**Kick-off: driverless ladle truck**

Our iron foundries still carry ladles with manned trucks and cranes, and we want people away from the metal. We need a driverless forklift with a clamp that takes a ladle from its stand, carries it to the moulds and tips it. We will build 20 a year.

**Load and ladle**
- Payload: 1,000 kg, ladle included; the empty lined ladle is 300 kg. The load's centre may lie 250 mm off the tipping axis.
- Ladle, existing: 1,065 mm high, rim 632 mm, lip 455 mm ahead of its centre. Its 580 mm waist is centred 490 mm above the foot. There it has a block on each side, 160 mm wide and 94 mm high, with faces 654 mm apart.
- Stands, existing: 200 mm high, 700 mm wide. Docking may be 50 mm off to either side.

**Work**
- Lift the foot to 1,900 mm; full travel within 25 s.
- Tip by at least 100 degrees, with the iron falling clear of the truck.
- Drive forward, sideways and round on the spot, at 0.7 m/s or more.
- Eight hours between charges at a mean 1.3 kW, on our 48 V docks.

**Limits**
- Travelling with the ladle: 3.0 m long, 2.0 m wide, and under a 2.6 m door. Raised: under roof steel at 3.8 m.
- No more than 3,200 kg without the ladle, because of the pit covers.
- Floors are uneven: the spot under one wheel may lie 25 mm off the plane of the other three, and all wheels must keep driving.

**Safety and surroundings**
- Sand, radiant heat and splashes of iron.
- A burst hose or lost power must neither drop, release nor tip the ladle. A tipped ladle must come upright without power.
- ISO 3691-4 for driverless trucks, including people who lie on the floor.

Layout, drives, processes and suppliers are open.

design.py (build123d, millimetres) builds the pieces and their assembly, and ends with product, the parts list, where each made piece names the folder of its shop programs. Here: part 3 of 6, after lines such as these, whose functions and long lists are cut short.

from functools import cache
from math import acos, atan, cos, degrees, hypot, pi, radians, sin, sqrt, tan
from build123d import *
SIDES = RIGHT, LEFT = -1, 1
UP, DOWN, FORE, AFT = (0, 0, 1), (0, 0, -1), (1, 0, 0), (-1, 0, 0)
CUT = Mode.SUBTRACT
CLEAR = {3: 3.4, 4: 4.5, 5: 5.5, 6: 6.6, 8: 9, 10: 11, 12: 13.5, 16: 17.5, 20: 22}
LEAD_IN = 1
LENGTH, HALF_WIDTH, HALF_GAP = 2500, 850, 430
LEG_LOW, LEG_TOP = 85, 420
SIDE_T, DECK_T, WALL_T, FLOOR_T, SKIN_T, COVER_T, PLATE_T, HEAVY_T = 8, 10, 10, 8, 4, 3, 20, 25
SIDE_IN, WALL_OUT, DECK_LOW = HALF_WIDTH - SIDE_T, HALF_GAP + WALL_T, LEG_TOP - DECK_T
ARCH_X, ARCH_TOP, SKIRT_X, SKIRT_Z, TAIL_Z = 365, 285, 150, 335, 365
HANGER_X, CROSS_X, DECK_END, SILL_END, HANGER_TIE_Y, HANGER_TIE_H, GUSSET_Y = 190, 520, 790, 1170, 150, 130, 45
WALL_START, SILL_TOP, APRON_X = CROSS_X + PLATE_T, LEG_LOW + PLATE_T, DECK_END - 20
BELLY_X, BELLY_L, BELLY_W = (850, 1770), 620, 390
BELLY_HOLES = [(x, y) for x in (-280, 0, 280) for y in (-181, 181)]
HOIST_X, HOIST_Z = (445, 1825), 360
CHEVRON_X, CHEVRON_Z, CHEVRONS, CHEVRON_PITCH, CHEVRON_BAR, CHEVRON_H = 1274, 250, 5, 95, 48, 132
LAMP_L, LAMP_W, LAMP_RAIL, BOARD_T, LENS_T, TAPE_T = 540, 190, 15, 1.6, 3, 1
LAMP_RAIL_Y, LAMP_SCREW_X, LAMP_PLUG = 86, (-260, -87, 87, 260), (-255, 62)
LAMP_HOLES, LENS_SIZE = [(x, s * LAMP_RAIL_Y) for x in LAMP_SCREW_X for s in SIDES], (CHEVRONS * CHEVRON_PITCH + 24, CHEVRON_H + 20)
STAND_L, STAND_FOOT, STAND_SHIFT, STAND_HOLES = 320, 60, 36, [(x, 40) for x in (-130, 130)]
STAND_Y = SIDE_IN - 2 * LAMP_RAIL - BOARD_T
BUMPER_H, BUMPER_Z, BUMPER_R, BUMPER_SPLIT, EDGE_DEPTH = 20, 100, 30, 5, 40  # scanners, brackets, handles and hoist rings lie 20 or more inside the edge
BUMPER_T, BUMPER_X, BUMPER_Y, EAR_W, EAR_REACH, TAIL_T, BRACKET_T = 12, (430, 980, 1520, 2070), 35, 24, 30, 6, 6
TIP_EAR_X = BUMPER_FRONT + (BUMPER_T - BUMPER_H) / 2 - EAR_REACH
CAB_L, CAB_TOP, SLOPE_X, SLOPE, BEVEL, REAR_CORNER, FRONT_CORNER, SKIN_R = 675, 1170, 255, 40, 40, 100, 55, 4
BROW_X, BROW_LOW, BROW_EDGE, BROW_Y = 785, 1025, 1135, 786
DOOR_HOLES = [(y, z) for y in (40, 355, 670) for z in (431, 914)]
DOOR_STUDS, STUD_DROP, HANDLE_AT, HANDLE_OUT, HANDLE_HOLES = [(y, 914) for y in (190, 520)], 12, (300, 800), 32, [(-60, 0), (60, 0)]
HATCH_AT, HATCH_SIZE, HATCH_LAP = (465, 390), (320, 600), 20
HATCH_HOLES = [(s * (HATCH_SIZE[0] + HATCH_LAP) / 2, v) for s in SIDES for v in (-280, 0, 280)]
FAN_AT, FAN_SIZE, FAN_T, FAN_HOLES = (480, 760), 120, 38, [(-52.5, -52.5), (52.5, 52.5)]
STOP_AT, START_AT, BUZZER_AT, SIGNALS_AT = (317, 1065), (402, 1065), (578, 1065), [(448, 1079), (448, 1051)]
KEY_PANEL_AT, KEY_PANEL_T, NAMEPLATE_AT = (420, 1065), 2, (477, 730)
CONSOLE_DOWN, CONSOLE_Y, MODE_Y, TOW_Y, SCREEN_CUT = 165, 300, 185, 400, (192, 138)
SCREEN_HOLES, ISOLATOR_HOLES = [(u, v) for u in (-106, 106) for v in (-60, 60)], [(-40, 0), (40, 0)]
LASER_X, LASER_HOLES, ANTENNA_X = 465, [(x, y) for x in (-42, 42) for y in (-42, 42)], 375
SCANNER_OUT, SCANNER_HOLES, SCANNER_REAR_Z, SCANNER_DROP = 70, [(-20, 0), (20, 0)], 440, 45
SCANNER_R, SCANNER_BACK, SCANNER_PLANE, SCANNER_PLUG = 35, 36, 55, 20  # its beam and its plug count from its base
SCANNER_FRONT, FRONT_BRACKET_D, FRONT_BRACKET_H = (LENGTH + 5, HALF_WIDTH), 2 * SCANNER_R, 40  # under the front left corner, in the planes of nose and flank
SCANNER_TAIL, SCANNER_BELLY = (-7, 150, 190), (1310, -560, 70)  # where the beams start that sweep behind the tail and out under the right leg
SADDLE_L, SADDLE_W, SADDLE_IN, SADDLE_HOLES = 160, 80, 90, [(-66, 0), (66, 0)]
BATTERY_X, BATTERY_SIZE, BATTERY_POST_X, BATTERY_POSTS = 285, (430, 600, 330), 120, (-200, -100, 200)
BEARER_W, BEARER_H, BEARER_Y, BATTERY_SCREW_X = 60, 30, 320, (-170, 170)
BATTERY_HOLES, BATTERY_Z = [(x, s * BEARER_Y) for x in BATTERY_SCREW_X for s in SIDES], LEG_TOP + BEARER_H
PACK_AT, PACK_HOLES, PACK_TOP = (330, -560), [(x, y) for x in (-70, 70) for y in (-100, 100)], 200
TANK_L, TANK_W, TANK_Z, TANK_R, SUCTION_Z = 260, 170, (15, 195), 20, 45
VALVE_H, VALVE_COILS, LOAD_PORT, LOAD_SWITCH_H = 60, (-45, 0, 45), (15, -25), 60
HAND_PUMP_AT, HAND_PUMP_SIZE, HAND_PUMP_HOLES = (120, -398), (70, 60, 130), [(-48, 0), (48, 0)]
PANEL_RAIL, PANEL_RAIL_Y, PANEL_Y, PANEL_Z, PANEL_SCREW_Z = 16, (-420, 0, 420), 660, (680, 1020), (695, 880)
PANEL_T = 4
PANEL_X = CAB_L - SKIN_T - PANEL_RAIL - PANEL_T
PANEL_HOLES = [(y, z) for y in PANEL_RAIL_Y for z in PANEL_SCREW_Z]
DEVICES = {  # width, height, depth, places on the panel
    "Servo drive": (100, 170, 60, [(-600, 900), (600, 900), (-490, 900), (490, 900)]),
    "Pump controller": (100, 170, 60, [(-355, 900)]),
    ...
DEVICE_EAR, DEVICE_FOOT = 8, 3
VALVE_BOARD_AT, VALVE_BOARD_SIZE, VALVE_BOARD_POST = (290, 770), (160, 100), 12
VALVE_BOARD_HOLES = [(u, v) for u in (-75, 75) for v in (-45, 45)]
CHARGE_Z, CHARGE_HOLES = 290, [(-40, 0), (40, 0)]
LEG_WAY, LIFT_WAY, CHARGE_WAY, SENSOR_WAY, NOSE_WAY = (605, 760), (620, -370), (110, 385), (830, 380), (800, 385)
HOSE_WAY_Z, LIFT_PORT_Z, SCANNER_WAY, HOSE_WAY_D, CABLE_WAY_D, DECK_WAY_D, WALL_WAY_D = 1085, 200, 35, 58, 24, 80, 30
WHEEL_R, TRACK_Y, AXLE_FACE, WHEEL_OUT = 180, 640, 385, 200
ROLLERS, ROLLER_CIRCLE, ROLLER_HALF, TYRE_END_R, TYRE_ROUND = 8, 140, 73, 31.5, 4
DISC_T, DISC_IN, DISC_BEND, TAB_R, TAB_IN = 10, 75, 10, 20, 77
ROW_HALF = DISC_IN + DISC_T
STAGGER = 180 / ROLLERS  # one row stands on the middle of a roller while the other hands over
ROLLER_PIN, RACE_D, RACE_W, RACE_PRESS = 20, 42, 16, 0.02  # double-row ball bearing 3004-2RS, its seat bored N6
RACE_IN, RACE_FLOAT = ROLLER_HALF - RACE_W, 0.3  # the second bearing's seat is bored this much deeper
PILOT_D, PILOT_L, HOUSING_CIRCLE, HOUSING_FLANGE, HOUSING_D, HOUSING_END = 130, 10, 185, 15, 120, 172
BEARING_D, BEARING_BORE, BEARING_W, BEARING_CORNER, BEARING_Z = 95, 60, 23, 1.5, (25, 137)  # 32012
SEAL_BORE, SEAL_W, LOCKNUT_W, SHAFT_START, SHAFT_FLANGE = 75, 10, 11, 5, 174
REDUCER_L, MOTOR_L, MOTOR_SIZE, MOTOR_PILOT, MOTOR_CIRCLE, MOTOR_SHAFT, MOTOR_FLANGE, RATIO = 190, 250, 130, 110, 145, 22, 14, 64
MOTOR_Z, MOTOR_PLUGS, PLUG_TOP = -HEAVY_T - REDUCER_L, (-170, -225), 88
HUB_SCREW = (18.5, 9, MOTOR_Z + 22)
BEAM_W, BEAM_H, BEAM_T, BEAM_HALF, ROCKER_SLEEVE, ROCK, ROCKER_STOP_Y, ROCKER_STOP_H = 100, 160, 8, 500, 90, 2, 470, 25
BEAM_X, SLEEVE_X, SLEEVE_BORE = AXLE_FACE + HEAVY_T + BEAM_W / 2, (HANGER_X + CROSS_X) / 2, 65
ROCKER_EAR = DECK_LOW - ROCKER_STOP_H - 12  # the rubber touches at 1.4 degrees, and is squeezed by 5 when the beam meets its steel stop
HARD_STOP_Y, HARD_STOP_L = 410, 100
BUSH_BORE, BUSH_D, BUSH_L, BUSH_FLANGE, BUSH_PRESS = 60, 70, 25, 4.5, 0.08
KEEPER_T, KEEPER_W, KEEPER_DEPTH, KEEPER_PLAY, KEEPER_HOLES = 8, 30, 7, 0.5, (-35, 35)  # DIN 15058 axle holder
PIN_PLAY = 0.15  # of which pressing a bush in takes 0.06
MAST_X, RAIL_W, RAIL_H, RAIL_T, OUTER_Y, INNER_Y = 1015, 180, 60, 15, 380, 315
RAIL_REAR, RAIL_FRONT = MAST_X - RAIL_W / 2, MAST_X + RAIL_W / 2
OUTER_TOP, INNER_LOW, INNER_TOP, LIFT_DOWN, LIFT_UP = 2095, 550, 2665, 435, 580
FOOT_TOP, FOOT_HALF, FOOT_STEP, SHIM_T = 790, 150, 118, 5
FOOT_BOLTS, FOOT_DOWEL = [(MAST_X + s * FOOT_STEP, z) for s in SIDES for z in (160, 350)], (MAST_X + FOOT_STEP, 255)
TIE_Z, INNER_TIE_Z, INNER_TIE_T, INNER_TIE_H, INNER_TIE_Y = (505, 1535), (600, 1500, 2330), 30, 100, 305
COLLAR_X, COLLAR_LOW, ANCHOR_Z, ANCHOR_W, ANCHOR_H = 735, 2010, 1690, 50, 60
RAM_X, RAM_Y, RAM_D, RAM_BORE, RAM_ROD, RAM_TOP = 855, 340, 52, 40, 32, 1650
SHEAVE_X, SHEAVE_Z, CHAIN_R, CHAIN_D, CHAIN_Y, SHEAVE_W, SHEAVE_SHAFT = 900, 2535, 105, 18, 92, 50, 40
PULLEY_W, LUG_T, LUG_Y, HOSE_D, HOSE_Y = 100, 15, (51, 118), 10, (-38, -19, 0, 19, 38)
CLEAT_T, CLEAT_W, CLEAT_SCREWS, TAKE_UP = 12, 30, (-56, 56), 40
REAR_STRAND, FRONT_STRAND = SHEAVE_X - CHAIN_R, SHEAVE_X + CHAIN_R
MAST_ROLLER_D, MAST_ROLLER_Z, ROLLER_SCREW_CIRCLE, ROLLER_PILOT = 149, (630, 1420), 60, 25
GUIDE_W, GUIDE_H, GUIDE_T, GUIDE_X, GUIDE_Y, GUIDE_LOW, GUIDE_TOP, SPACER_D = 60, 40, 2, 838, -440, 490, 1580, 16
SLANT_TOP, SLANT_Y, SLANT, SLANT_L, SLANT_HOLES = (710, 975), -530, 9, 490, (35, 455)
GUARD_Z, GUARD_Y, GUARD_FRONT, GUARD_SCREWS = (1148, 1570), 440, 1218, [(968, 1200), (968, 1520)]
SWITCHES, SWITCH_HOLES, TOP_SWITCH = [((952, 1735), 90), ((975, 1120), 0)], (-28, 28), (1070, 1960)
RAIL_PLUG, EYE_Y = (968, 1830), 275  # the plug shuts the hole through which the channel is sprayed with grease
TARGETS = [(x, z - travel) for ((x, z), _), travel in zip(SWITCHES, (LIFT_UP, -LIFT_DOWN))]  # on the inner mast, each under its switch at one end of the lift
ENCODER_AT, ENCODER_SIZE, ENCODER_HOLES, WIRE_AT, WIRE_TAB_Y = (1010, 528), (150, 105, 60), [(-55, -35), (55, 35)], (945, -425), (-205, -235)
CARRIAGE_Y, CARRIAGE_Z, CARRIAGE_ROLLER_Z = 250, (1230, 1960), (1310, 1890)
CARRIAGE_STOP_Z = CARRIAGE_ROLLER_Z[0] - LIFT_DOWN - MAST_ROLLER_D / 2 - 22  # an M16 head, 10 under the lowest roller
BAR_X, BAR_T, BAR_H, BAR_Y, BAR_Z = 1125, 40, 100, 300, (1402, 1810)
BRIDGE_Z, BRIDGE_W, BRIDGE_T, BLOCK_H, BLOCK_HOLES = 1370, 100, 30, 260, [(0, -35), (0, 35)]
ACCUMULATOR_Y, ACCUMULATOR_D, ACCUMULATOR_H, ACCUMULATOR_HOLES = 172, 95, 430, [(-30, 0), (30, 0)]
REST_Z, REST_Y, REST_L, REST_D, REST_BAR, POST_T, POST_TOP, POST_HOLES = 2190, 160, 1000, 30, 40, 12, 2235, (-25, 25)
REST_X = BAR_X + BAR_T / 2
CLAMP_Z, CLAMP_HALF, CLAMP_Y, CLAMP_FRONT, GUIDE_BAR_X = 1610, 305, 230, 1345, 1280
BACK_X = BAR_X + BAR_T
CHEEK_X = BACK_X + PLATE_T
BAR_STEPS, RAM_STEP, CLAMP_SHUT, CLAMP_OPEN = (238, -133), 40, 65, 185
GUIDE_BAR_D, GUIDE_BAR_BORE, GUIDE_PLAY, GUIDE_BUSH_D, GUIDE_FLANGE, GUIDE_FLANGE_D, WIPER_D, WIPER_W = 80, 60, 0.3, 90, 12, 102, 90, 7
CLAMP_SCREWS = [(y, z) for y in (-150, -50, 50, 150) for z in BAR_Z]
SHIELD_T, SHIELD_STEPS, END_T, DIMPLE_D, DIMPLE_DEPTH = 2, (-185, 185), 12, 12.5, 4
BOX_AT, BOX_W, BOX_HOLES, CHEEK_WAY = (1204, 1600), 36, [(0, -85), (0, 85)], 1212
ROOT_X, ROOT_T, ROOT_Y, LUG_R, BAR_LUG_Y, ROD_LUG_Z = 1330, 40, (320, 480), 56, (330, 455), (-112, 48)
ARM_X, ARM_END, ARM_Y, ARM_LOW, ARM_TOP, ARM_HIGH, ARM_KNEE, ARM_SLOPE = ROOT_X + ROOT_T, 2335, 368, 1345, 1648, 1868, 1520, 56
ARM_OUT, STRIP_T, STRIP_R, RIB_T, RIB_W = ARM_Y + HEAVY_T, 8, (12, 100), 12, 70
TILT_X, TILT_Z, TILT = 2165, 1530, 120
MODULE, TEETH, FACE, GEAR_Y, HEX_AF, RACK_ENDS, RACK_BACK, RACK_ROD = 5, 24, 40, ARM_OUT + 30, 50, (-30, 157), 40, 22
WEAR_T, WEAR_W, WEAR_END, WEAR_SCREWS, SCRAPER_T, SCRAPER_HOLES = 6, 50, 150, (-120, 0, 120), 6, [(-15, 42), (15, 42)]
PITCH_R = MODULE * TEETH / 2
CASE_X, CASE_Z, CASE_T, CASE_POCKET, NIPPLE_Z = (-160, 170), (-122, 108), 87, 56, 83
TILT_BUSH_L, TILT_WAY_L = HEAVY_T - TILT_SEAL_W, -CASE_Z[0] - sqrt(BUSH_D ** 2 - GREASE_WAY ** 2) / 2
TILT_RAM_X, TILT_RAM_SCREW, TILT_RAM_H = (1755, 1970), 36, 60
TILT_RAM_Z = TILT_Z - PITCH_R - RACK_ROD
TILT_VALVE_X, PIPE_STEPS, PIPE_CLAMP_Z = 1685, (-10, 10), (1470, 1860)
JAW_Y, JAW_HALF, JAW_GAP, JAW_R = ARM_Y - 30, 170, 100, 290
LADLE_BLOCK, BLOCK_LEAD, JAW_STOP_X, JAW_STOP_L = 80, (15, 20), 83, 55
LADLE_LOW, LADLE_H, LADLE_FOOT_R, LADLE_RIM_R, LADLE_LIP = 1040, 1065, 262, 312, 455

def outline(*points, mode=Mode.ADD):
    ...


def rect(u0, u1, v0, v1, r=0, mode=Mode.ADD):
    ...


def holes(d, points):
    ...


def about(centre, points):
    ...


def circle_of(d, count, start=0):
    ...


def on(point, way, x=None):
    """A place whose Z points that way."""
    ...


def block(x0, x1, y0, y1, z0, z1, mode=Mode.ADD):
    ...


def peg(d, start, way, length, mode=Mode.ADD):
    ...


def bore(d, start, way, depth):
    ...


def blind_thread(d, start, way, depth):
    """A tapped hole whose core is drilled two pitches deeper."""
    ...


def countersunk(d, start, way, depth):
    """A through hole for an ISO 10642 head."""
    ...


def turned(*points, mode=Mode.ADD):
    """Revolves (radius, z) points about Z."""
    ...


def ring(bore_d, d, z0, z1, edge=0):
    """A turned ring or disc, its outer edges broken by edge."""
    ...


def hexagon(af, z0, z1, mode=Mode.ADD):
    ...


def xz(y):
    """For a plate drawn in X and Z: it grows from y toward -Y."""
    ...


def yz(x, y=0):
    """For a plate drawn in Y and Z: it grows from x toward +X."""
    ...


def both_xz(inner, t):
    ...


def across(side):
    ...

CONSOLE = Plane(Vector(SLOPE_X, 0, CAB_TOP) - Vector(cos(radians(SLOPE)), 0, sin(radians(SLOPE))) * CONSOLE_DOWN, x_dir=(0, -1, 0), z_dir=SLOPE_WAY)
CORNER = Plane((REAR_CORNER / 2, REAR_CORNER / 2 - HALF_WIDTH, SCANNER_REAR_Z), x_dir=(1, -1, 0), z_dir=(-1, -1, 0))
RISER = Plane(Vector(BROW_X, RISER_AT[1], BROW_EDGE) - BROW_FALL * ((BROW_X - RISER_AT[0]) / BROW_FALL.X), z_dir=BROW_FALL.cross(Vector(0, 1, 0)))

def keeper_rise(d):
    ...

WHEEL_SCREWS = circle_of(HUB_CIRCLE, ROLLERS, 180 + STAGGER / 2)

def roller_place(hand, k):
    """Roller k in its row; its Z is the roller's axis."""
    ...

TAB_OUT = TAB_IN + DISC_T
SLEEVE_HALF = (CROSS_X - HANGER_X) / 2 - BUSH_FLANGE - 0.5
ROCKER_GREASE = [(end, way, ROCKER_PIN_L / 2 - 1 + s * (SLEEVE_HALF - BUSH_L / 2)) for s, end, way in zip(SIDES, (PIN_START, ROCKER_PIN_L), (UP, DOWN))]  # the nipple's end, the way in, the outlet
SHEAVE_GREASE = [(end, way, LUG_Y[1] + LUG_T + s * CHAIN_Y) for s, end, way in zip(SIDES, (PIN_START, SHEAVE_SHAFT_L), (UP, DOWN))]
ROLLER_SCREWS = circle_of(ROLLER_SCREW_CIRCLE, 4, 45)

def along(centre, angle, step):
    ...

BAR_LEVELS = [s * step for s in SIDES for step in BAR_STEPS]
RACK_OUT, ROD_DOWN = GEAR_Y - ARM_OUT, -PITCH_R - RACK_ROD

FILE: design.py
def make_wear_strip():
    """The rack's back slides on it."""
    with BuildPart() as strip:
        with BuildSketch():
            rect(CASE_X[0], WEAR_END, -WEAR_W / 2, WEAR_W / 2)
            holes(5, [(u, 0) for u in WEAR_SCREWS])
        extrude(amount=WEAR_T)
    return strip.part


def make_scraper():
    """It shuts the case round the tilt rod, and scrapes the rod clean. Y points outward."""
    with BuildPart() as scraper:
        with BuildSketch():
            rect(-38, 38, 0.3 - RACK_OUT, 52, 3)
            holes(22.1, [(0, 0)])
            holes(CLEAR[5] + 1, SCRAPER_HOLES)
        extrude(amount=SCRAPER_T)
    return scraper.part


def make_nipple():
    with BuildPart() as nipple:
        peg(10, (0, 0, 0), DOWN, 10)
        hexagon(17, 0, 5)
        ring(0, 16, 4, 10, 1)
    return nipple.part


def make_small_nipple():  # DIN 71412 A M6
    with BuildPart() as nipple:
        turned((0, -5.5), (3, -5.5), (3, 3), (2, 6), (3.25, 8), (2, 10.5), (0, 10.5))
        hexagon(7, 0, 3)
    return nipple.part


BACKLASH, PRESSURE_ANGLE, HEX_PLAY = 0.3, 20, 0.15
HEX_Z = (JAW_Y + 1 - GEAR_Y, JAW_Y + HEAVY_T - GEAR_Y)
JOURNAL_R, BOSS_R, BOSS_Z, PINION_END = (BUSH_BORE - PIN_PLAY) / 2, 40, ARM_OUT + BUSH_FLANGE + 0.5 - GEAR_Y, ARM_OUT + CASE_POCKET + TILT_BUSH_L - 1 - GEAR_Y
PINION_SHAFT = [(0, HEX_Z[1]), (JOURNAL_R - LEAD_IN, HEX_Z[1]), (JOURNAL_R, HEX_Z[1] + LEAD_IN), (JOURNAL_R, BOSS_Z), (BOSS_R, BOSS_Z), (BOSS_R, FACE / 2 + 1), (JOURNAL_R, FACE / 2 + 1),
                (JOURNAL_R, PINION_END - LEAD_IN), (JOURNAL_R - LEAD_IN, PINION_END), (0, PINION_END)]


def make_pinion():
    """Pinion and jaw shaft in one, about the middle of its teeth."""
    base, root, tip = PITCH_R * cos(radians(PRESSURE_ANGLE)), PITCH_R - 1.25 * MODULE, PITCH_R + MODULE
    involute = lambda r: tan(acos(base / r)) - acos(base / r)
    half_angle = lambda r: (pi * MODULE / 2 - BACKLASH) / (2 * PITCH_R) + involute(PITCH_R) - involute(max(r, base))
    flank = lambda r, s: (r * cos(half_angle(r)), s * r * sin(half_angle(r)))
    radii = [base + (tip - base) * (k / 5) ** 1.5 for k in range(6)]
    hob_tip = pi * MODULE / 4 - 1.25 * MODULE * tan(radians(PRESSURE_ANGLE)) + BACKLASH / 2
    trochoid = lambda roll, s: along((0, 0), s * degrees(pi / TEETH - (hob_tip - roll) / PITCH_R - atan(roll / root)), hypot(root, roll))
    with BuildSketch() as tooth:
        with BuildLine():
            for s in SIDES:
                Spline(*[flank(radius, s) for radius in radii])
                Spline(*[trochoid(roll, s) for roll in (2, 5, 8, 11, 14)], flank(base, s))
            Polyline(trochoid(2, 1), (root - 3, 0), trochoid(2, -1))
            ThreePointArc(flank(tip, 1), (tip, 0), flank(tip, -1))
        make_face()
    with BuildPart() as pinion:
        with BuildSketch():
            Circle(root)
            with PolarLocations(0, TEETH):
                add(tooth.sketch)
        extrude(amount=FACE / 2, both=True)
        turned(*PINION_SHAFT)
        hexagon(HEX_AF - HEX_PLAY, *HEX_Z)
        blind_thread(12, (0, 0, HEX_Z[0]), UP, 28)
    return pinion.part


RACK_GAPS, RACK_CHAMFER = [k * pi * MODULE for k in range(-2, 11)], 1.5


def make_rack():
    """X along its pitch line.."""
    flank = lambda z: pi * MODULE / 4 + z * tan(radians(PRESSURE_ANGLE))
    with BuildPart() as rack:
        with BuildSketch(Plane.XZ) as side:
            rect(*RACK_ENDS, -RACK_BACK, MODULE)
            chamfer(side.vertices().group_by(Axis.Y)[0], RACK_CHAMFER)
            with Locations(*[(x, 0) for x in RACK_GAPS]):
                outline(*[(s * flank(z), z) for s, z in ((-1, MODULE), (-1, -1.25 * MODULE), (1, -1.25 * MODULE), (1, MODULE))], mode=CUT)
        extrude(amount=FACE / 2, both=True)
        blind_thread(16, (RACK_ENDS[0], 0, -RACK_ROD), FORE, 28)
    return rack.part


TILT_STROKE = 126
TILT_GLAND = TILT_RAM_X[1] - 25


def make_tilt_barrel():
    with BuildPart() as tube:
        for x in TILT_RAM_X:
            block(x - 20, x + 20, -TILT_RAM_H / 2, TILT_RAM_H / 2, -50, 50)
            for s in SIDES:
                bore(13, (x, -TILT_RAM_H, s * TILT_RAM_SCREW), across(LEFT), 2 * TILT_RAM_H)
        block(TILT_VALVE_X, TILT_RAM_X[0] - 20, -25, 25, -60, 30)  # the counterbalance valves
        for x in (TILT_VALVE_X + 13, TILT_VALVE_X + 37):
            peg(20, (x, 0, 30), UP, 25)
        peg(58, (TILT_RAM_X[0], 0, 0), FORE, TILT_RAM_X[1] - TILT_RAM_X[0])
        bore(50, (TILT_GLAND, 0, 0), AFT, TILT_STROKE + 36)
        bore(22, (TILT_GLAND, 0, 0), FORE, 60)
    return tube.part


def make_tilt_rod():
    with BuildPart() as rod:
        peg(49.94, (TILT_GLAND, 0, 0), AFT, 36)
        peg(21.94, (TILT_GLAND, 0, 0), FORE, TILT_X + RACK_ENDS[0] - TILT_GLAND)
        peg(16, (TILT_X + RACK_ENDS[0], 0, 0), FORE, 24)
    return rod.part


def make_jaw_plate():
    with BuildPart() as plate:
        with BuildSketch():
            Rectangle(2 * JAW_HALF, JAW_GAP + 2 * PLATE_T + 16)
        extrude(amount=HEAVY_T)
        hexagon(HEX_AF, 0, HEAVY_T, CUT)
    return plate.part


def make_jaw_rib():
    """About the ladle's axis."""
    with BuildPart() as rib:
        with BuildSketch():
            rect(-JAW_HALF, JAW_HALF, JAW_R - 45, JAW_Y)
            holes(2 * JAW_R, [(0, 0)])
        extrude(amount=PLATE_T)
    return rib.part


def make_jaw_stop():
    """The tipped ladle's block lies flat on one of these, and so does not wedge the jaws apart."""
    with BuildPart() as stop:
        with BuildSketch():
            rect(JAW_Y - JAW_STOP_L, JAW_Y, -JAW_GAP / 2, JAW_GAP / 2)
        extrude(amount=PLATE_T / 2, both=True)
    return stop.part


def make_jaw_washer():
    with BuildPart() as washer:
        with BuildSketch():
            Circle(36)
        extrude(amount=DECK_T)
        countersunk(12, (0, 0, DECK_T), DOWN, DECK_T)
    return washer.part


def make_ladle():
    """About its tipping axis."""
    low, top = LADLE_LOW - TILT_Z, LADLE_LOW + LADLE_H - TILT_Z
    wall = lambda z: LADLE_FOOT_R + (LADLE_RIM_R - LADLE_FOOT_R) * (z - low) / LADLE_H
    with BuildPart() as ladle:
        turned((0, low), (LADLE_FOOT_R - 8, low), (LADLE_FOOT_R, low + 8), (wall(-90), -90), (JAW_R, -80), (JAW_R, 90), (wall(top - 12), top - 12), (LADLE_RIM_R + 4, top - 8), (LADLE_RIM_R + 4, top), (0, top))
        for x, width, depth in ((LADLE_RIM_R - 40, 230, 190), (LADLE_LIP, 110, 68)):
            with BuildSketch(Plane.YZ.offset(x)) as spout:
                rect(-width / 2, width / 2, top - 4 - depth, top - 4)
                fillet(spout.vertices().group_by(Axis.Y)[0], width / 2 - 5)
        loft()
        reach, (lead, lead_l) = JAW_Y - DECK_T - 1, BLOCK_LEAD  # its blocks rest on the jaws' lower ribs, 6 clear of the upper ones, and taper at their tips
        for y, less in ((-reach, lead), (lead_l - reach, 0), (reach - lead_l, 0), (reach, lead)):
            with BuildSketch(Plane.XZ.offset(y)):
                rect(less - LADLE_BLOCK, LADLE_BLOCK - less, less - JAW_GAP / 2, JAW_GAP / 2 - 6 - less)
        loft(ruled=True)
        turned((0, low + 80), (LADLE_FOOT_R - 50, low + 80), (LADLE_RIM_R - 50, top), (0, top), mode=CUT)  # lining
        peg(80, (LADLE_RIM_R - 90, 0, top - 62), (5, 0, 1), 300, CUT)
        block(LADLE_RIM_R - 90, LADLE_LIP, -32, 32, top - 40, top, CUT)
    return ladle.part


# Electrical and hydraulic units


def make_panel():
    with BuildPart() as panel:
        with BuildSketch():
            rect(-PANEL_Y, PANEL_Y, *PANEL_Z, 6)
            holes(9, PANEL_HOLES)
            holes(4, [p for name in DEVICES for p in device_screws(name)])
            holes(4.2, about(VALVE_BOARD_AT, VALVE_BOARD_HOLES))
        extrude(amount=PANEL_T)
    return panel.part


def device_screws(name):
    width, height, depth, places = DEVICES[name]
    return [(y, z + s * (height / 2 + DEVICE_EAR)) for y, z in places for s in SIDES]


def make_device(name):
    """A cased unit on a foot with two ears, ribbed at its sides, with its terminals in front."""
    width, height, depth, _ = DEVICES[name]
    with BuildPart() as device:
        with BuildSketch():
            RectangleRounded(width, height + 4 * DEVICE_EAR, 4)
            holes(CLEAR[4], [(0, s * (height / 2 + DEVICE_EAR)) for s in SIDES])
        extrude(amount=DEVICE_FOOT)
        with BuildSketch():
            RectangleRounded(width - 4, height, 3)
        extrude(amount=depth - 10)
        for z in (10, 20, 30):
            for s in SIDES:
                block(s * width / 2 - 6, s * width / 2 + 6, -height / 2, height / 2, z, z + 4, CUT)
        for s in SIDES:
            block(8 - width / 2, width / 2 - 8, s * (height / 2 - 15) - 10, s * (height / 2 - 15) + 10, depth - 10, depth)
    return device.part


def make_valve_board():
    with BuildPart() as board:
        with BuildSketch():
            Rectangle(*VALVE_BOARD_SIZE)
            holes(3.2, VALVE_BOARD_HOLES)
        extrude(amount=BOARD_T)
    return board.part


def make_battery():
    length, width, height = BATTERY_SIZE
    with BuildPart() as battery:
        with BuildSketch():
            Rectangle(length, width + 80)
            holes(CLEAR[10] + 1, BATTERY_HOLES)
        extrude(amount=6)
        with BuildSketch():
            RectangleRounded(length, width, 10)
        extrude(amount=height)
        for y in BATTERY_POSTS:  # shrouded
            peg(34, (BATTERY_POST_X, y, height), UP, 20)
        for y in (-170, 170):  # handles
            block(-length / 2 - 40, -length / 2, y - 70, y + 70, height - 80, height - 64)
            block(-length / 2 - 28, -length / 2, y - 58, y + 58, height - 80, height - 64, CUT)
    return battery.part


def make_power_pack():
    """Tank, pump with filter, and motor in line."""
    with BuildPart() as pack:
        with BuildSketch():
            Rectangle(170, 226)
            holes(CLEAR[8], PACK_HOLES)
        extrude(amount=8)
        block(-45, 45, -70, 70, 8, PACK_TOP)
        with BuildSketch(Plane.YZ.offset(-45)):
            rect(-TANK_W / 2, TANK_W / 2, *TANK_Z, TANK_R)
        extrude(amount=-TANK_L)
        peg(130, (45, 0, 115), FORE, 200)
        peg(45, (-200, 0, 180), UP, 50)
        block(170, 220, -30, 30, 170, PACK_TOP)
        for y in (-55, 55):
            bore(8, (0, y, PACK_TOP), DOWN, 20)
    return pack.part


def make_lift_valves():  # ports G3/8
    with BuildPart() as valves:
        block(-45, 45, -70, 70, 0, VALVE_H)
        for y in VALVE_COILS:
            peg(36, (-45, y, 35), AFT, 60)
        for y in (-55, 55):
            bore(CLEAR[8], (0, y, 0), UP, VALVE_H)
        bore(12, (*LOAD_PORT, VALVE_H), DOWN, 14)  # ISO 6149 M12 x 1.5, on the cylinders' side of the holding valve
    return valves.part


def make_hand_pump():
    """Its lever is worked through the right door."""
    length, width, height = HAND_PUMP_SIZE
    with BuildPart() as pump:
        add(make_box(length + 50, width, 8, 8, HAND_PUMP_HOLES))
        block(-length / 2, length / 2, -width / 2, width / 2, 8, height)
        turned((0, height), (14, height), (14, height + 50), (8, height + 50), (8, height + 200), (13, height + 200), (13, height + 300), (0, height + 300))
    return pump.part


def make_accumulator():
    """It stands on its oil end, with the gas valve's cap on top."""
    with BuildPart() as accumulator:
        ring(0, ACCUMULATOR_D, 0, ACCUMULATOR_H, 2)
        hexagon(24, ACCUMULATOR_H, ACCUMULATOR_H + 25)
        for u, v in ACCUMULATOR_HOLES:
            bore(8, (u, v, 0), UP, 20)
    return accumulator.part


def make_clamp_valves():  # ports G3/8
    with BuildPart() as valves:
        block(-43, 90, -60, 60, 0, BLOCK_H)
        for z in (45, 100, 155, 210):
            for y in (-30, 30):
                peg(36, (-43, y, z), AFT, 28)
        for u, v in BLOCK_HOLES:
            bore(8, (u, v, 0), UP, 20)
    return valves.part


def make_box(width, height, depth, d, points, edge=4):
    """A cased sensor or junction box with screws through it."""
    with BuildPart() as box:
        with BuildSketch():
            RectangleRounded(width, height, edge)
            holes(CLEAR[d], points)
        extrude(amount=depth)
    return box.part


def make_limit_switch():
    """Its nose reaches through the upright and reads its own coded target from 5 away; the passing rollers do not trip it."""
    with BuildPart() as switch:
        add(make_box(80, 40, 30, 5, [(u, 0) for u in SWITCH_HOLES]))
        peg(18, (0, 0, 0), DOWN, RAIL_T + 1)
    return switch.part


def make_target():
    with BuildPart() as target:
        turned((0, -12), (4, -12), (4, 0), (7, 0), (7, OUTER_Y - INNER_Y - RAIL_T - 6), (0, OUTER_Y - INNER_Y - RAIL_T - 6))
        hexagon(14, 0, 8)
    return target.part


def make_antenna():
    with BuildPart() as antenna:
        with BuildSketch(Plane.XZ) as section:
            outline((0, -15), (6, -15), (6, 0), (30, 0), (30, 50), (0, 50))
            fillet(section.vertices().sort_by_distance((30, 50))[0], 26)
        revolve(axis=Axis.Z)
    return antenna.part


def make_button(cap_d, cap_h):
    """A 22 mm panel device; a tall cap is a mushroom head."""
    neck = [(15, 8), (10, 8), (10, cap_h - 12), (cap_d / 2, cap_h - 12)] if cap_h > 20 else []
    with BuildPart() as button:
        turned((0, -45), (11, -45), (11, 0), (15, 0), *neck, (cap_d / 2, cap_h - 3), (cap_d / 2 - 4, cap_h), (0, cap_h))
    return button.part


def make_small_lamp(head_d, head_h, length=30):
    """A lamp or sensor with an M12 body."""
    with BuildPart() as lamp:
        turned((0, -length), (6, -length), (6, 0), (head_d / 2, 0), (head_d / 2 - 2, head_h), (0, head_h))
    return lamp.part


def make_screen():
    with BuildPart() as screen:
        with BuildSketch():
            RectangleRounded(228, 160, 8)
            holes(CLEAR[4], SCREEN_HOLES)
        extrude(amount=6)
        block(-78, 78, -46, 46, 5, 6, CUT)
        with BuildSketch():
            RectangleRounded(SCREEN_CUT[0] - 2, SCREEN_CUT[1] - 2, 4)
        extrude(amount=-35)
    return screen.part


def make_isolator():
    with BuildPart() as isolator:
        with BuildSketch():
            RectangleRounded(96, 72, 8)
            holes(CLEAR[4], ISOLATOR_HOLES)
        extrude(amount=6)
        peg(60, (0, 0, 0), DOWN, 50)
        ring(0, 50, 4, 16, 2)
        block(-6, 6, -25, 25, 14, 32)
    return isolator.part


def make_fan():
    with BuildPart() as fan:
        with BuildSketch():
            RectangleRounded(FAN_SIZE, FAN_SIZE, 6)
            holes(FAN_SIZE - 6, [(0, 0)])
            holes(4, FAN_HOLES)
            Circle(24)
            with PolarLocations(0, 2):
                Rectangle(FAN_SIZE - 4, 4)
        extrude(amount=FAN_T)
        for r in range(30, FAN_SIZE // 2 - 3, 7):  # finger guard
            ring(2 * r - 2, 2 * r, FAN_T - 2, FAN_T)
    return fan.part


def make_navigation_laser():
    with BuildPart() as laser:
        with BuildSketch():
            RectangleRounded(100, 100, 8)
            holes(CLEAR[4], LASER_HOLES)
        extrude(amount=6)
        turned((0, 6), (44, 6), (44, 75), (47, 78), (47, 112), (42, 115), (40, 155), (46, 158), (46, 172), (40, 177), (0, 177))
    return laser.part


def make_scanner():
    """Round toward its field; Y points to its back."""
    with BuildPart() as scanner:
        with BuildSketch() as base:
            Circle(SCANNER_R)
            rect(-SCANNER_R, SCANNER_R, 0, SCANNER_BACK)
            fillet(base.vertices().group_by(Axis.Y)[-1], 10)
        extrude(amount=40)
        turned((0, 40), (26, 40), (32, 70), (34, 70), (34, 90), (30, 95), (0, 95))
        for u, v in SCANNER_HOLES:
            bore(5, (u, v, 0), UP, 12)
    return scanner.part


# Where the copies stand: right before left, rear before front


def both_yz(x, t, y=0, z=0):
    """A plate drawn for the left side, and turned round for the right."""
    return [Pos(x + t, -y, z) * Rot(0, 0, 180) * Plane.YZ.location, Pos(x, y, z) * Plane.YZ.location]


def flank(side, x, z, out=0):
    """On a side plate, Z outward and Y up."""
    return on((x, side * (HALF_WIDTH + out), z), across(side), (-side, 0, 0))


def at_holes(places, points, z=0, way=UP):
    return [place * on((u, v, z), way) for place in places for u, v in points]


def moved(places, *steps):
    return [place * step for place in places for step in steps]


ORIGIN, OVER = Pos(), Rot(180, 0, 0)
CORNERS = ["rear right", "rear left", "front right", "front left"]
DRIVES = [on((x, s * TRACK_Y, WHEEL_R), way, UP) for x, way in ((AXLE_FACE, AFT), (LENGTH - AXLE_FACE, FORE)) for s in SIDES]
HANDS = [-1, 1, 1, -1]
ROWS = moved(DRIVES, Pos(0, 0, WHEEL_OUT - ROW_HALF) * Rot(0, 0, 180), Pos(0, 0, WHEEL_OUT + ROW_HALF) * Rot(0, 0, 180 + STAGGER) * OVER)
ROW_HANDS = [hand for hand in HANDS for row in range(2)]
rows_of = lambda hand: [row for row, h in zip(ROWS, ROW_HANDS) if h == hand]
ROLLER_PLACES = [row * roller_place(hand, k) for row, hand in zip(ROWS, ROW_HANDS) for k in range(ROLLERS)]
RACES = moved(ROLLER_PLACES, *[turn * Pos(0, 0, RACE_IN + RACE_W / 2) for turn in (ORIGIN, OVER)])
MOTORS = moved(DRIVES, Pos(0, 0, MOTOR_Z))
HUB_BEARINGS = moved(DRIVES, on((0, 0, BEARING_Z[0] + BEARING_W), DOWN), Pos(0, 0, BEARING_Z[1]))

ROCKER_PIN = on((HANGER_X - PLATE_T, 0, WHEEL_R), FORE, across(LEFT))
SHEAVE_PIN = on((SHEAVE_X, -LUG_Y[1] - LUG_T, SHEAVE_Z), across(LEFT), AFT)
KEEPERS = [pin * on((0, keeper_rise(d), 0), DOWN, FORE) for pin, d in ((ROCKER_PIN, BUSH_BORE), (SHEAVE_PIN, SHEAVE_SHAFT))]
SHEAVES = [on((SHEAVE_X, s * CHAIN_Y, SHEAVE_Z), across(LEFT)) for s in SIDES]
MAST_ROLLERS = [on((MAST_X, s * y, z), across(s), FORE) for y, heights in ((INNER_Y, MAST_ROLLER_Z), (CARRIAGE_Y, CARRIAGE_ROLLER_Z)) for s in SIDES for z in heights]
SLANT_PLACE = on((SLANT_TOP[0], SLANT_Y, SLANT_TOP[1]), (sin(radians(SLANT)), 0, -cos(radians(SLANT))), (cos(radians(SLANT)), 0, sin(radians(SLANT))))
GUIDE_PLATES = [*[on((GUIDE_X, GUIDE_Y - GUIDE_H / 2, z + PLATE_T / 2), across(RIGHT), FORE) for z in TIE_Z], *[SLANT_PLACE * on((0, GUIDE_H / 2, z), across(LEFT), FORE) for z in SLANT_HOLES]]
CLAMP_SIDES = [Pos(GUIDE_BAR_X, 0, CLAMP_Z) * turn * Plane.XZ.location for turn in (ORIGIN, OVER)]
CLAMP_RAMS = moved(CLAMP_SIDES, Pos(0, RAM_STEP))
GUIDE_BARS = moved(CLAMP_SIDES, *[Pos(0, step) for step in BAR_STEPS])
PLAIN_LUGS, BAR_LUGS = [moved(GUIDE_BARS, Pos(0, 0, y)) for y in BAR_LUG_Y]
tilt_axis = lambda y, way=1: [on((TILT_X, s * y, TILT_Z), across(s * way), FORE) for s in SIDES]
on_arms = lambda points, y, way: [on((x, s * y, z), across(s * way)) for s in SIDES for x, z in points]
TILT_RAMS = [Pos(0, s * GEAR_Y, TILT_RAM_Z) for s in SIDES]
ribs_at = lambda heights: [Pos(ARM_X, s * ARM_OUT, z) * turn for s, turn in zip(SIDES, (OVER, ORIGIN)) for z in heights]
LAMPS = [on((CHEVRON_X, s * SIDE_IN, CHEVRON_Z), across(s), FORE) for s in SIDES]
BELLIES = [Pos(x, s * (SIDE_IN + WALL_OUT) / 2, LEG_LOW) * OVER for x in BELLY_X for s in SIDES]
EARS = [ear for s in SIDES for ear in (on((-TAIL_T, s * BUMPER_Y, BUMPER_Z + EAR_REACH), AFT, across(RIGHT)), *[flank(s, x, BUMPER_Z + EAR_REACH) for x in BUMPER_X],
                                       on((TIP_EAR_X, s * HALF_GAP, BUMPER_Z), across(-s), (0, 0, s)))]
BUMPERS = [Pos(0, 0, BUMPER_Z) * turn for turn in (OVER, ORIGIN)]
STANDS = [Pos(CHEVRON_X + STAND_SHIFT, s * STAND_Y, LEG_LOW + FLOOR_T) * Rot(0, 0, 90 + 90 * s) for s in SIDES]
HATCHES = [Pos(HATCH_AT[0], s * HATCH_AT[1], CAB_TOP) for s in SIDES]
HANDLES = [on((-COVER_T, s * HANDLE_AT[0], HANDLE_AT[1]), AFT, across(LEFT)) for s in SIDES]
SCANNERS = [CORNER.location * on((0, -SCANNER_DROP, SCANNER_OUT), across(LEFT), FORE), on((*SCANNER_FRONT, ARCH_TOP - FRONT_BRACKET_H), DOWN, (1, -1, 0)),
            *[on(beam, DOWN, x) * Pos(0, 0, -SCANNER_PLANE) for beam, x in ((SCANNER_TAIL, across(LEFT)), (SCANNER_BELLY, AFT))]]
SADDLE = Pos(*SCANNER_BELLY[:2], LEG_LOW)
FANS = [on((0, s * FAN_AT[0], FAN_AT[1]), FORE, x) for s, x in zip(SIDES, (UP, across(LEFT)))]
SWITCH_PLACES = [on((x, -OUTER_Y, z), across(RIGHT), FORE) * Rot(0, 0, angle) for (x, z), angle in SWITCHES]
ENCODER = on((ENCODER_AT[0], -OUTER_Y - HEAVY_T, ENCODER_AT[1]), across(RIGHT), FORE)
SENSOR_BOX = on((BOX_AT[0], -CLAMP_Y, BOX_AT[1]), across(RIGHT), FORE)
CHARGER = on((-TAIL_T, 0, CHARGE_Z), AFT, across(LEFT))
ISOLATOR = CONSOLE.location * Pos(-CONSOLE_Y, 0)
on_panel = lambda points, out=0: [on((PANEL_X - out, y, z), AFT, across(RIGHT)) for y, z in points]
BOARD_OUT = VALVE_BOARD_POST - PANEL_T
CLEAT = on((REAR_STRAND + ANCHOR_W / 2, 0, ANCHOR_Z + ANCHOR_H / 2), FORE, across(LEFT))
PIPE_CLAMPS = [on((ROOT_X + ROOT_T / 2, s * ROOT_Y[1], z), across(s), FORE) for s in SIDES for z in PIPE_CLAMP_Z]
both_halves = lambda places: moved(places, ORIGIN, Pos(0, 0, 2 * CLEAT_T) * OVER)
GUIDE_BUSHES = moved(CLAMP_SIDES, *[Pos(0, v, CLAMP_Y) for v in BAR_LEVELS])
SCRAPERS = [on((TILT_X + CASE_X[0], s * GEAR_Y, TILT_RAM_Z), AFT, (0, 0, s)) for s in SIDES]
ANCHOR_SEATS = [Pos(x, s * CHAIN_Y, z) for x, z in ((REAR_STRAND, ANCHOR_Z + ANCHOR_H), (FRONT_STRAND, BRIDGE_Z + BRIDGE_T)) for s in SIDES]
UNDER_SEATS = [seat * Pos(0, 0, -grip) * OVER for seat, grip in zip(ANCHOR_SEATS, (ANCHOR_H, ANCHOR_H, BRIDGE_T, BRIDGE_T))]

PLACES = {
    "Sill": [Pos(0, 0, LEG_LOW)],
    "Leg wall": both_xz(HALF_GAP, WALL_T),
    "Doubler": both_xz(HALF_GAP - PLATE_T, PLATE_T),
    "Mast shim": both_xz(OUTER_Y + HEAVY_T, SHIM_T),
    "Cross plate": [yz(CROSS_X)],
    "Apron": [yz(APRON_X)],
    "Bulkhead": both_yz(LENGTH - AXLE_FACE - HEAVY_T, HEAVY_T, TRACK_Y, WHEEL_R),
    "Leg floor right": [Pos(0, -(SIDE_IN + WALL_OUT) / 2, LEG_LOW + FLOOR_T) * OVER],
    "Leg floor left": [Pos(0, (SIDE_IN + WALL_OUT) / 2, LEG_LOW)],
    "Side plate": both_xz(SIDE_IN, SIDE_T),
    "Hoist pad": [flank(s, x, HOIST_Z, -SIDE_T) * OVER for s in SIDES for x in HOIST_X],
    "Button insert": [flank(s, *at) * OVER for s in SIDES for at in (STOP_AT, START_AT, BUZZER_AT)],
    "Lamp stand": STANDS,
    "Stand screw": at_holes(STANDS, STAND_HOLES, -FLOOR_T, DOWN),
    "Lamp rail": moved(LAMPS, *[Pos(0, s * LAMP_RAIL_Y, -LAMP_RAIL - BOARD_T) * OVER for s in SIDES]),
    "Leg top right": [Pos(0, 0, DECK_LOW)],
    "Leg top left": [Pos(0, 0, DECK_LOW)],
    "Deck": [Pos(0, 0, DECK_LOW)],
    "Rocker hanger": [yz(HANGER_X - PLATE_T)],
    "Hanger tie": both_xz(HANGER_TIE_Y, WALL_T),
    "Rocker stop": both_xz(HARD_STOP_Y - PLATE_T, PLATE_T),
    "Gusset": both_xz(GUSSET_Y, WALL_T),
    "Nose": both_yz(LENGTH - SKIN_T, SKIN_T),
    "Rear wall": [ORIGIN],
    "Front wall": [ORIGIN],
    "Console": [ORIGIN],
    "Hood": [ORIGIN],
    "Hatch": HATCHES,
    "Hatch screw": at_holes(HATCHES, HATCH_HOLES, COVER_T),
    "Brow right": [xz(0)],
    "Brow left": [xz(BROW_Y)],
    "Brow cheek": both_xz(BROW_Y, SKIN_T),
    "Guide web": [xz(SLANT_Y + GUIDE_H / 2 + SIDE_T)],
    "Panel rail": [on((CAB_L - SKIN_T, y, 0), AFT, UP) for y in PANEL_RAIL_Y],
    "Battery bearer": [Pos(BATTERY_X, s * BEARER_Y, LEG_TOP) for s in SIDES],
    "Cable bushing": [CORNER.location * Pos(0, SCANNER_WAY, -SKIN_T) * OVER, RISER.location],
    "Deck bushing": [*[Pos(LEG_WAY[0], s * LEG_WAY[1], LEG_TOP) for s in SIDES], Pos(*LIFT_WAY, LEG_TOP)],
    "Wall bushing": [Pos(*CHARGE_WAY, LEG_TOP), on((SENSOR_WAY[0], -HALF_GAP, SENSOR_WAY[1]), across(LEFT)), *[on((APRON_X + WALL_T, s * RAM_Y, LIFT_PORT_Z), FORE) for s in SIDES]],
    "Hose bushing": [on((CAB_L - SKIN_T, SLANT_Y, HOSE_WAY_Z), AFT), on((SLANT_TOP[0], SLANT_Y, BROW_LOW), DOWN)],
    "Door": both_yz(-COVER_T, COVER_T),
    "Door nut": [on((SKIN_T, s * y, z), FORE) for s in SIDES for y, z in DOOR_HOLES],
    "Door screw": [on((-COVER_T, s * y, z), AFT) for s in SIDES for y, z in DOOR_HOLES],
    "Door stud": [on((0, s * y, z), AFT) for s in SIDES for y, z in DOOR_STUDS],
    "Door handle": HANDLES,
    "Handle screw": at_holes(HANDLES, HANDLE_HOLES, -COVER_T, DOWN),
    "Rear belly cover": BELLIES[:2],
    "Belly cover": BELLIES[2:],
    "Belly screw": at_holes(BELLIES, BELLY_HOLES, COVER_T),
    "Hoist ring": [flank(s, x, HOIST_Z) for s in SIDES for x in HOIST_X],
    "Hoist screw": [flank(s, x, HOIST_Z, 15) for s in SIDES for x in HOIST_X],
    "Lens tape": moved(LAMPS, OVER),
    "Lens": moved(LAMPS, OVER * Pos(0, 0, TAPE_T)),
    "Lamp board": moved(LAMPS, Pos(0, 0, -LAMP_RAIL - BOARD_T)),
    "Lamp screw": at_holes(LAMPS, LAMP_HOLES, -LAMP_RAIL),
    "Tail plate": [yz(-TAIL_T)],
    "Bumper ear": EARS,
    "Bumper": BUMPERS,
    "Safety edge": BUMPERS,
    "Bumper screw": moved(EARS, Pos(0, 0, SKIN_T)),
    "Rear bracket": [CORNER.location],
    "Front bracket": [SCANNERS[1] * OVER],
    "Tail shelf": [Pos(0, 0, SCANNER_TAIL[2] + SCANNER_PLANE)],
    "Scanner saddle": [SADDLE],
    "Saddle screw": at_holes([SADDLE], SADDLE_HOLES, -COVER_T, DOWN),
    "Bracket nut": at_holes([CORNER.location], SCANNER_HOLES, -SKIN_T, DOWN),
    "Bracket screw": at_holes([CORNER.location], SCANNER_HOLES, BRACKET_T),
    "Safety scanner": SCANNERS,
    "Scanner screw": [*at_holes(SCANNERS[::2], SCANNER_HOLES, -BRACKET_T, DOWN), *at_holes(SCANNERS[3:], SCANNER_HOLES, -COVER_T, DOWN)],
    "Hanging screw": at_holes(SCANNERS[1:2], SCANNER_HOLES, -FRONT_BRACKET_H, DOWN),
    "Key panel": both_xz(HALF_WIDTH, KEY_PANEL_T),
    "Nameplate": [flank(RIGHT, *NAMEPLATE_AT)],
    "Stop button": [*[flank(s, *STOP_AT) for s in SIDES], CONSOLE.location * Pos(CONSOLE_Y, 0)],
    "Start button": [flank(s, *START_AT, KEY_PANEL_T) for s in SIDES],
    "Buzzer": [flank(s, *BUZZER_AT) for s in SIDES],
    "Mode switch": [CONSOLE.location * Pos(MODE_Y, 0)],
    "Tow switch": [CONSOLE.location * Pos(TOW_Y, 0)],
    "Pendant socket": [CONSOLE.location * Pos(-MODE_Y, 0)],
    "Button nut": [*[flank(s, *at, -COVER_T) * OVER for s in SIDES for at in (STOP_AT, START_AT, BUZZER_AT)], *[CONSOLE.location * Pos(u, 0, -SKIN_T) * OVER for u in (CONSOLE_Y, MODE_Y, -MODE_Y, TOW_Y)]],
    "Signal lamp": [flank(s, *at, KEY_PANEL_T) for s in SIDES for at in SIGNALS_AT],
    "Screen": [CONSOLE.location],
    "Screen screw": at_holes([CONSOLE.location], SCREEN_HOLES, 6),
    "Isolator": [ISOLATOR],
    "Navigation laser": [Pos(LASER_X, 0, CAB_TOP)],
    "Antenna": [Pos(ANTENNA_X, 0, CAB_TOP)],
    "Hood screw": [*at_holes([ISOLATOR], ISOLATOR_HOLES, 6), *at_holes([Pos(LASER_X, 0, CAB_TOP)], LASER_HOLES, 6)],
    "Fan": FANS,
    "Fan screw": at_holes(FANS, FAN_HOLES, -COVER_T, DOWN),
    "Charging contacts": [CHARGER],
    "Contact screw": at_holes([CHARGER], CHARGE_HOLES, 25),
    "Battery": [Pos(BATTERY_X, 0, BATTERY_Z)],
    "Battery screw": at_holes([Pos(BATTERY_X, 0, BATTERY_Z)], BATTERY_HOLES, 6),
    "Power pack": [Pos(*PACK_AT, LEG_TOP)],
    "Pack screw": at_holes([Pos(*PACK_AT, LEG_TOP)], PACK_HOLES, 8),
    "Lift valves": [Pos(*PACK_AT, LEG_TOP + PACK_TOP)],
    "Valve screw": at_holes([Pos(*PACK_AT, LEG_TOP + PACK_TOP)], [(0, -55), (0, 55)], VALVE_H),
    "Load switch": [Pos(*PACK_AT, LEG_TOP + PACK_TOP) * Pos(*LOAD_PORT, VALVE_H)],
    "Hand pump": [Pos(*HAND_PUMP_AT, LEG_TOP)],
    "Pump screw": at_holes([Pos(*HAND_PUMP_AT, LEG_TOP)], HAND_PUMP_HOLES, 8),
    "Panel": [yz(PANEL_X)],
    "Panel screw": on_panel(PANEL_HOLES),
    **{name: on_panel(device[3]) for name, device in DEVICES.items()},
    "Device screw": on_panel([p for name in DEVICES for p in device_screws(name)], DEVICE_FOOT),
    "Board post": on_panel(about(VALVE_BOARD_AT, VALVE_BOARD_HOLES), -PANEL_T),
    "Valve board": on_panel([VALVE_BOARD_AT], BOARD_OUT),
    "Board screw": on_panel(about(VALVE_BOARD_AT, VALVE_BOARD_HOLES), BOARD_OUT + BOARD_T),
    "Rocker beam": [Pos(BEAM_X, 0, WHEEL_R)],
    "Rocker sleeve": [on((SLEEVE_X, 0, WHEEL_R), FORE)],
    "Axle plate": both_yz(AXLE_FACE, HEAVY_T, TRACK_Y, WHEEL_R),
    "Rubber stop": [Pos(AXLE_FACE + HEAVY_T / 2, s * ROCKER_STOP_Y, ROCKER_EAR) for s in SIDES],
    "Rocker pin": [ROCKER_PIN],
    "Pin nipple": [pin * on((0, 0, end), -Vector(way)) for pin, grease in ((ROCKER_PIN, ROCKER_GREASE), (SHEAVE_PIN, SHEAVE_GREASE)) for end, way, _ in grease],
    "Keeper": KEEPERS,
    "Keeper screw": at_holes(KEEPERS, [(u, 0) for u in KEEPER_HOLES], KEEPER_T),
    "Bush": [on((SLEEVE_X + s * SLEEVE_HALF, 0, WHEEL_R), (s, 0, 0)) for s in SIDES],
    "Hub housing": DRIVES,
    "Hub bearing cup": HUB_BEARINGS,
    "Hub bearing cone": HUB_BEARINGS,
    "Hub seal": moved(DRIVES, Pos(0, 0, HOUSING_END - SEAL_W)),
    "Wheel shaft": DRIVES,
    "Locknut": moved(DRIVES, Pos(0, 0, BEARING_Z[0] - LOCKNUT_W)),
    "Housing screw": at_holes(DRIVES, circle_of(HOUSING_CIRCLE, 4), HOUSING_FLANGE),
    "Reducer screw": at_holes(DRIVES, circle_of(HOUSING_CIRCLE, 4, 45), HOUSING_FLANGE),
    "Reducer": DRIVES,
    "Reducer output": DRIVES,
    "Reducer input": DRIVES,
    "Wheel motor": MOTORS,
    "Motor rotor": MOTORS,
    "Hub screw": moved(DRIVES, on(HUB_SCREW, across(LEFT))),
    "Motor screw": at_holes(MOTORS, circle_of(MOTOR_CIRCLE, 4, 45), -MOTOR_FLANGE, DOWN),
    "Inner disc RH": rows_of(1),
    "Inner disc LH": rows_of(-1),
    "Outer disc RH": moved(rows_of(1), OVER),
    "Outer disc LH": moved(rows_of(-1), OVER),
    "Wheel sleeve": ROWS,
    "Roller core": ROLLER_PLACES,
    "Mecanum roller tyre": ROLLER_PLACES,
    "Roller bearing": RACES,
    "Roller inner ring": RACES,
    "Roller tube": ROLLER_PLACES,
    "Roller spacer": moved(ROLLER_PLACES, *[turn * Pos(0, 0, ROLLER_HALF) for turn in (ORIGIN, OVER)]),
    "Roller pin": moved(ROLLER_PLACES, OVER),
    "Roller nut": moved(ROLLER_PLACES, Pos(0, 0, TAB_OUT)),
    "Wheel screw": at_holes(DRIVES, WHEEL_SCREWS, WHEEL_OUT + DISC_T),
    "Outer upright right": [Pos(MAST_X, -OUTER_Y)],
    "Outer upright left": [Pos(MAST_X, OUTER_Y) * Rot(0, 0, 180)],
    "Mast foot": both_xz(OUTER_Y, HEAVY_T),
    "Outer tie": [Pos(0, 0, z) for z in TIE_Z],
    "Collar cheek": both_xz(OUTER_Y, PLATE_T),
    "Collar bar": [yz(COLLAR_X + 8)],
    "Anchor bar": [Pos(REAR_STRAND, 0, ANCHOR_Z)],
    "Mast bolt": on_arms(FOOT_BOLTS, OUTER_Y, -1),
    "Mast dowel": on_arms([FOOT_DOWEL], HALF_GAP, -1),
    "Hose cleat": both_halves([CLEAT]),
    "Cleat screw": at_holes([CLEAT], [(u, 0) for u in CLEAT_SCREWS], 2 * CLEAT_T),
    "Lift cylinder": [Pos(RAM_X, s * RAM_Y, SILL_TOP) for s in SIDES],
    "Lift rod": [Pos(RAM_X, s * RAM_Y, INNER_TOP) for s in SIDES],
    "Cylinder screw": [Pos(RAM_X, s * RAM_Y, LEG_LOW) * OVER for s in SIDES],
    "Rod nut": [*[Pos(RAM_X, s * RAM_Y, INNER_TOP + HEAVY_T) for s in SIDES], *moved(CLAMP_RAMS, Pos(0, 0, ROOT_Y[1]))],
    "Inner upright": [Pos(MAST_X, -INNER_Y), Pos(MAST_X, INNER_Y) * Rot(0, 0, 180)],
    "Inner tie": [Pos(RAIL_REAR - INNER_TIE_T / 2, 0, z) for z in INNER_TIE_Z],
    "Mast head": [Pos(0, 0, INNER_TOP)],
    "Mast eye": [Pos(MAST_X, s * EYE_Y, INNER_TOP + HEAVY_T) for s in SIDES],
    "Sheave lug": [Pos(SHEAVE_X, 0, SHEAVE_Z) * place for y in LUG_Y for place in both_xz(y, LUG_T)],
    "Sheave shaft": [SHEAVE_PIN],
    "Sheave": SHEAVES,
    "Sheave bush": SHEAVES,
    "Hose pulley": [on((SHEAVE_X, 0, SHEAVE_Z), across(LEFT))],
    "Mast roller pivot": MAST_ROLLERS,
    "Mast roller": moved(MAST_ROLLERS, Pos(0, 0, 7.2)),
    "Mast roller screw": at_holes(MAST_ROLLERS[:4], ROLLER_SCREWS, -RAIL_T, DOWN),
    "Carriage roller screw": at_holes(MAST_ROLLERS[4:], ROLLER_SCREWS, -PLATE_T, DOWN),
    "Chain anchor": moved(ANCHOR_SEATS, Pos(0, 0, TAKE_UP)),
    "Anchor nut": UNDER_SEATS,
    "Anchor lock nut": [place for seat, under in zip(ANCHOR_SEATS, UNDER_SEATS) for place in (seat, under * Pos(0, 0, 14.8))],
    "Carriage stop": on_arms([(MAST_X, CARRIAGE_STOP_Z)], INNER_Y - RAIL_T, -1),
    "Limit target": [on((x, -INNER_Y, z), across(RIGHT)) for x, z in TARGETS],
    "Upright guide": [Pos(GUIDE_X, GUIDE_Y, GUIDE_LOW)],
    "Slanted guide": [SLANT_PLACE],
    "Guide spacer": moved(GUIDE_PLATES, Pos(0, 0, -GUIDE_H)),
    "Guide plate": GUIDE_PLATES,
    "Guide screw": moved(GUIDE_PLATES, Pos(0, 0, SKIN_T)),
    "Guard": [ORIGIN],
    "Guard screw": [on((x, -OUTER_Y - SKIN_T, z), across(RIGHT)) for x, z in GUARD_SCREWS],
    "Rail plug": [on((RAIL_PLUG[0], -OUTER_Y, RAIL_PLUG[1]), across(RIGHT))],
    "Lift limit switch": SWITCH_PLACES,
    "Top switch": [on((TOP_SWITCH[0], -OUTER_Y, TOP_SWITCH[1]), across(RIGHT))],
    "Switch screw": at_holes(SWITCH_PLACES, [(u, 0) for u in SWITCH_HOLES], 30),
    "Draw-wire encoder": [ENCODER],
    "Box screw": [*at_holes([ENCODER], ENCODER_HOLES, 60), *at_holes([SENSOR_BOX], BOX_HOLES, 60)],
    "Wire tab": [Pos(WIRE_AT[0], 0, INNER_TOP + HEAVY_T)],
    "Tab screw": [Pos(WIRE_AT[0], y, INNER_TOP + HEAVY_T + SKIN_T) for y in WIRE_TAB_Y],
    "Carriage plate": both_xz(CARRIAGE_Y - PLATE_T, PLATE_T),
    "Lower bar": [yz(BAR_X) * Pos(0, BAR_Z[0])],
    "Upper bar": [yz(BAR_X) * Pos(0, BAR_Z[1])],
    "Chain bridge": [Pos(FRONT_STRAND, 0, BRIDGE_Z)],
    "Clamp valves": [Pos(FRONT_STRAND, 0, BRIDGE_Z + BRIDGE_T)],
    "Accumulator": [Pos(FRONT_STRAND, ACCUMULATOR_Y, BRIDGE_Z + BRIDGE_T)],
    "Block screw": at_holes([Pos(FRONT_STRAND, 0, BRIDGE_Z)], [*BLOCK_HOLES, *about((0, ACCUMULATOR_Y), ACCUMULATOR_HOLES)], 0, DOWN),
    "Rest post": [Pos(REST_X, 0) * place for place in both_xz(BAR_Y, POST_T)],
    "Rest bar": [yz(REST_X) * Pos(0, REST_Z)],
    "Rest rod": [on((REST_X + REST_BAR / 2, s * REST_Y, REST_Z), FORE) for s in SIDES],
    "Post screw": on_arms([(REST_X, BAR_Z[1] + v) for v in POST_HOLES], BAR_Y + POST_T, 1),
    "Clamp back": [yz(BACK_X)],
    "Clamp cheek": moved(CLAMP_SIDES, Pos(0, 0, CLAMP_Y - HEAVY_T)),
    "Clamp end": [Pos(0, 0, CLAMP_Z - CLAMP_HALF + 8), Pos(0, 0, CLAMP_Z + CLAMP_HALF - END_T - 8)],
    "Clamp screw": [on((CHEEK_X, y, z), FORE) for y, z in CLAMP_SCREWS],
    "Guide bush": GUIDE_BUSHES,
    "Wiper": moved(GUIDE_BUSHES, Pos(0, 0, GUIDE_FLANGE - WIPER_W)),
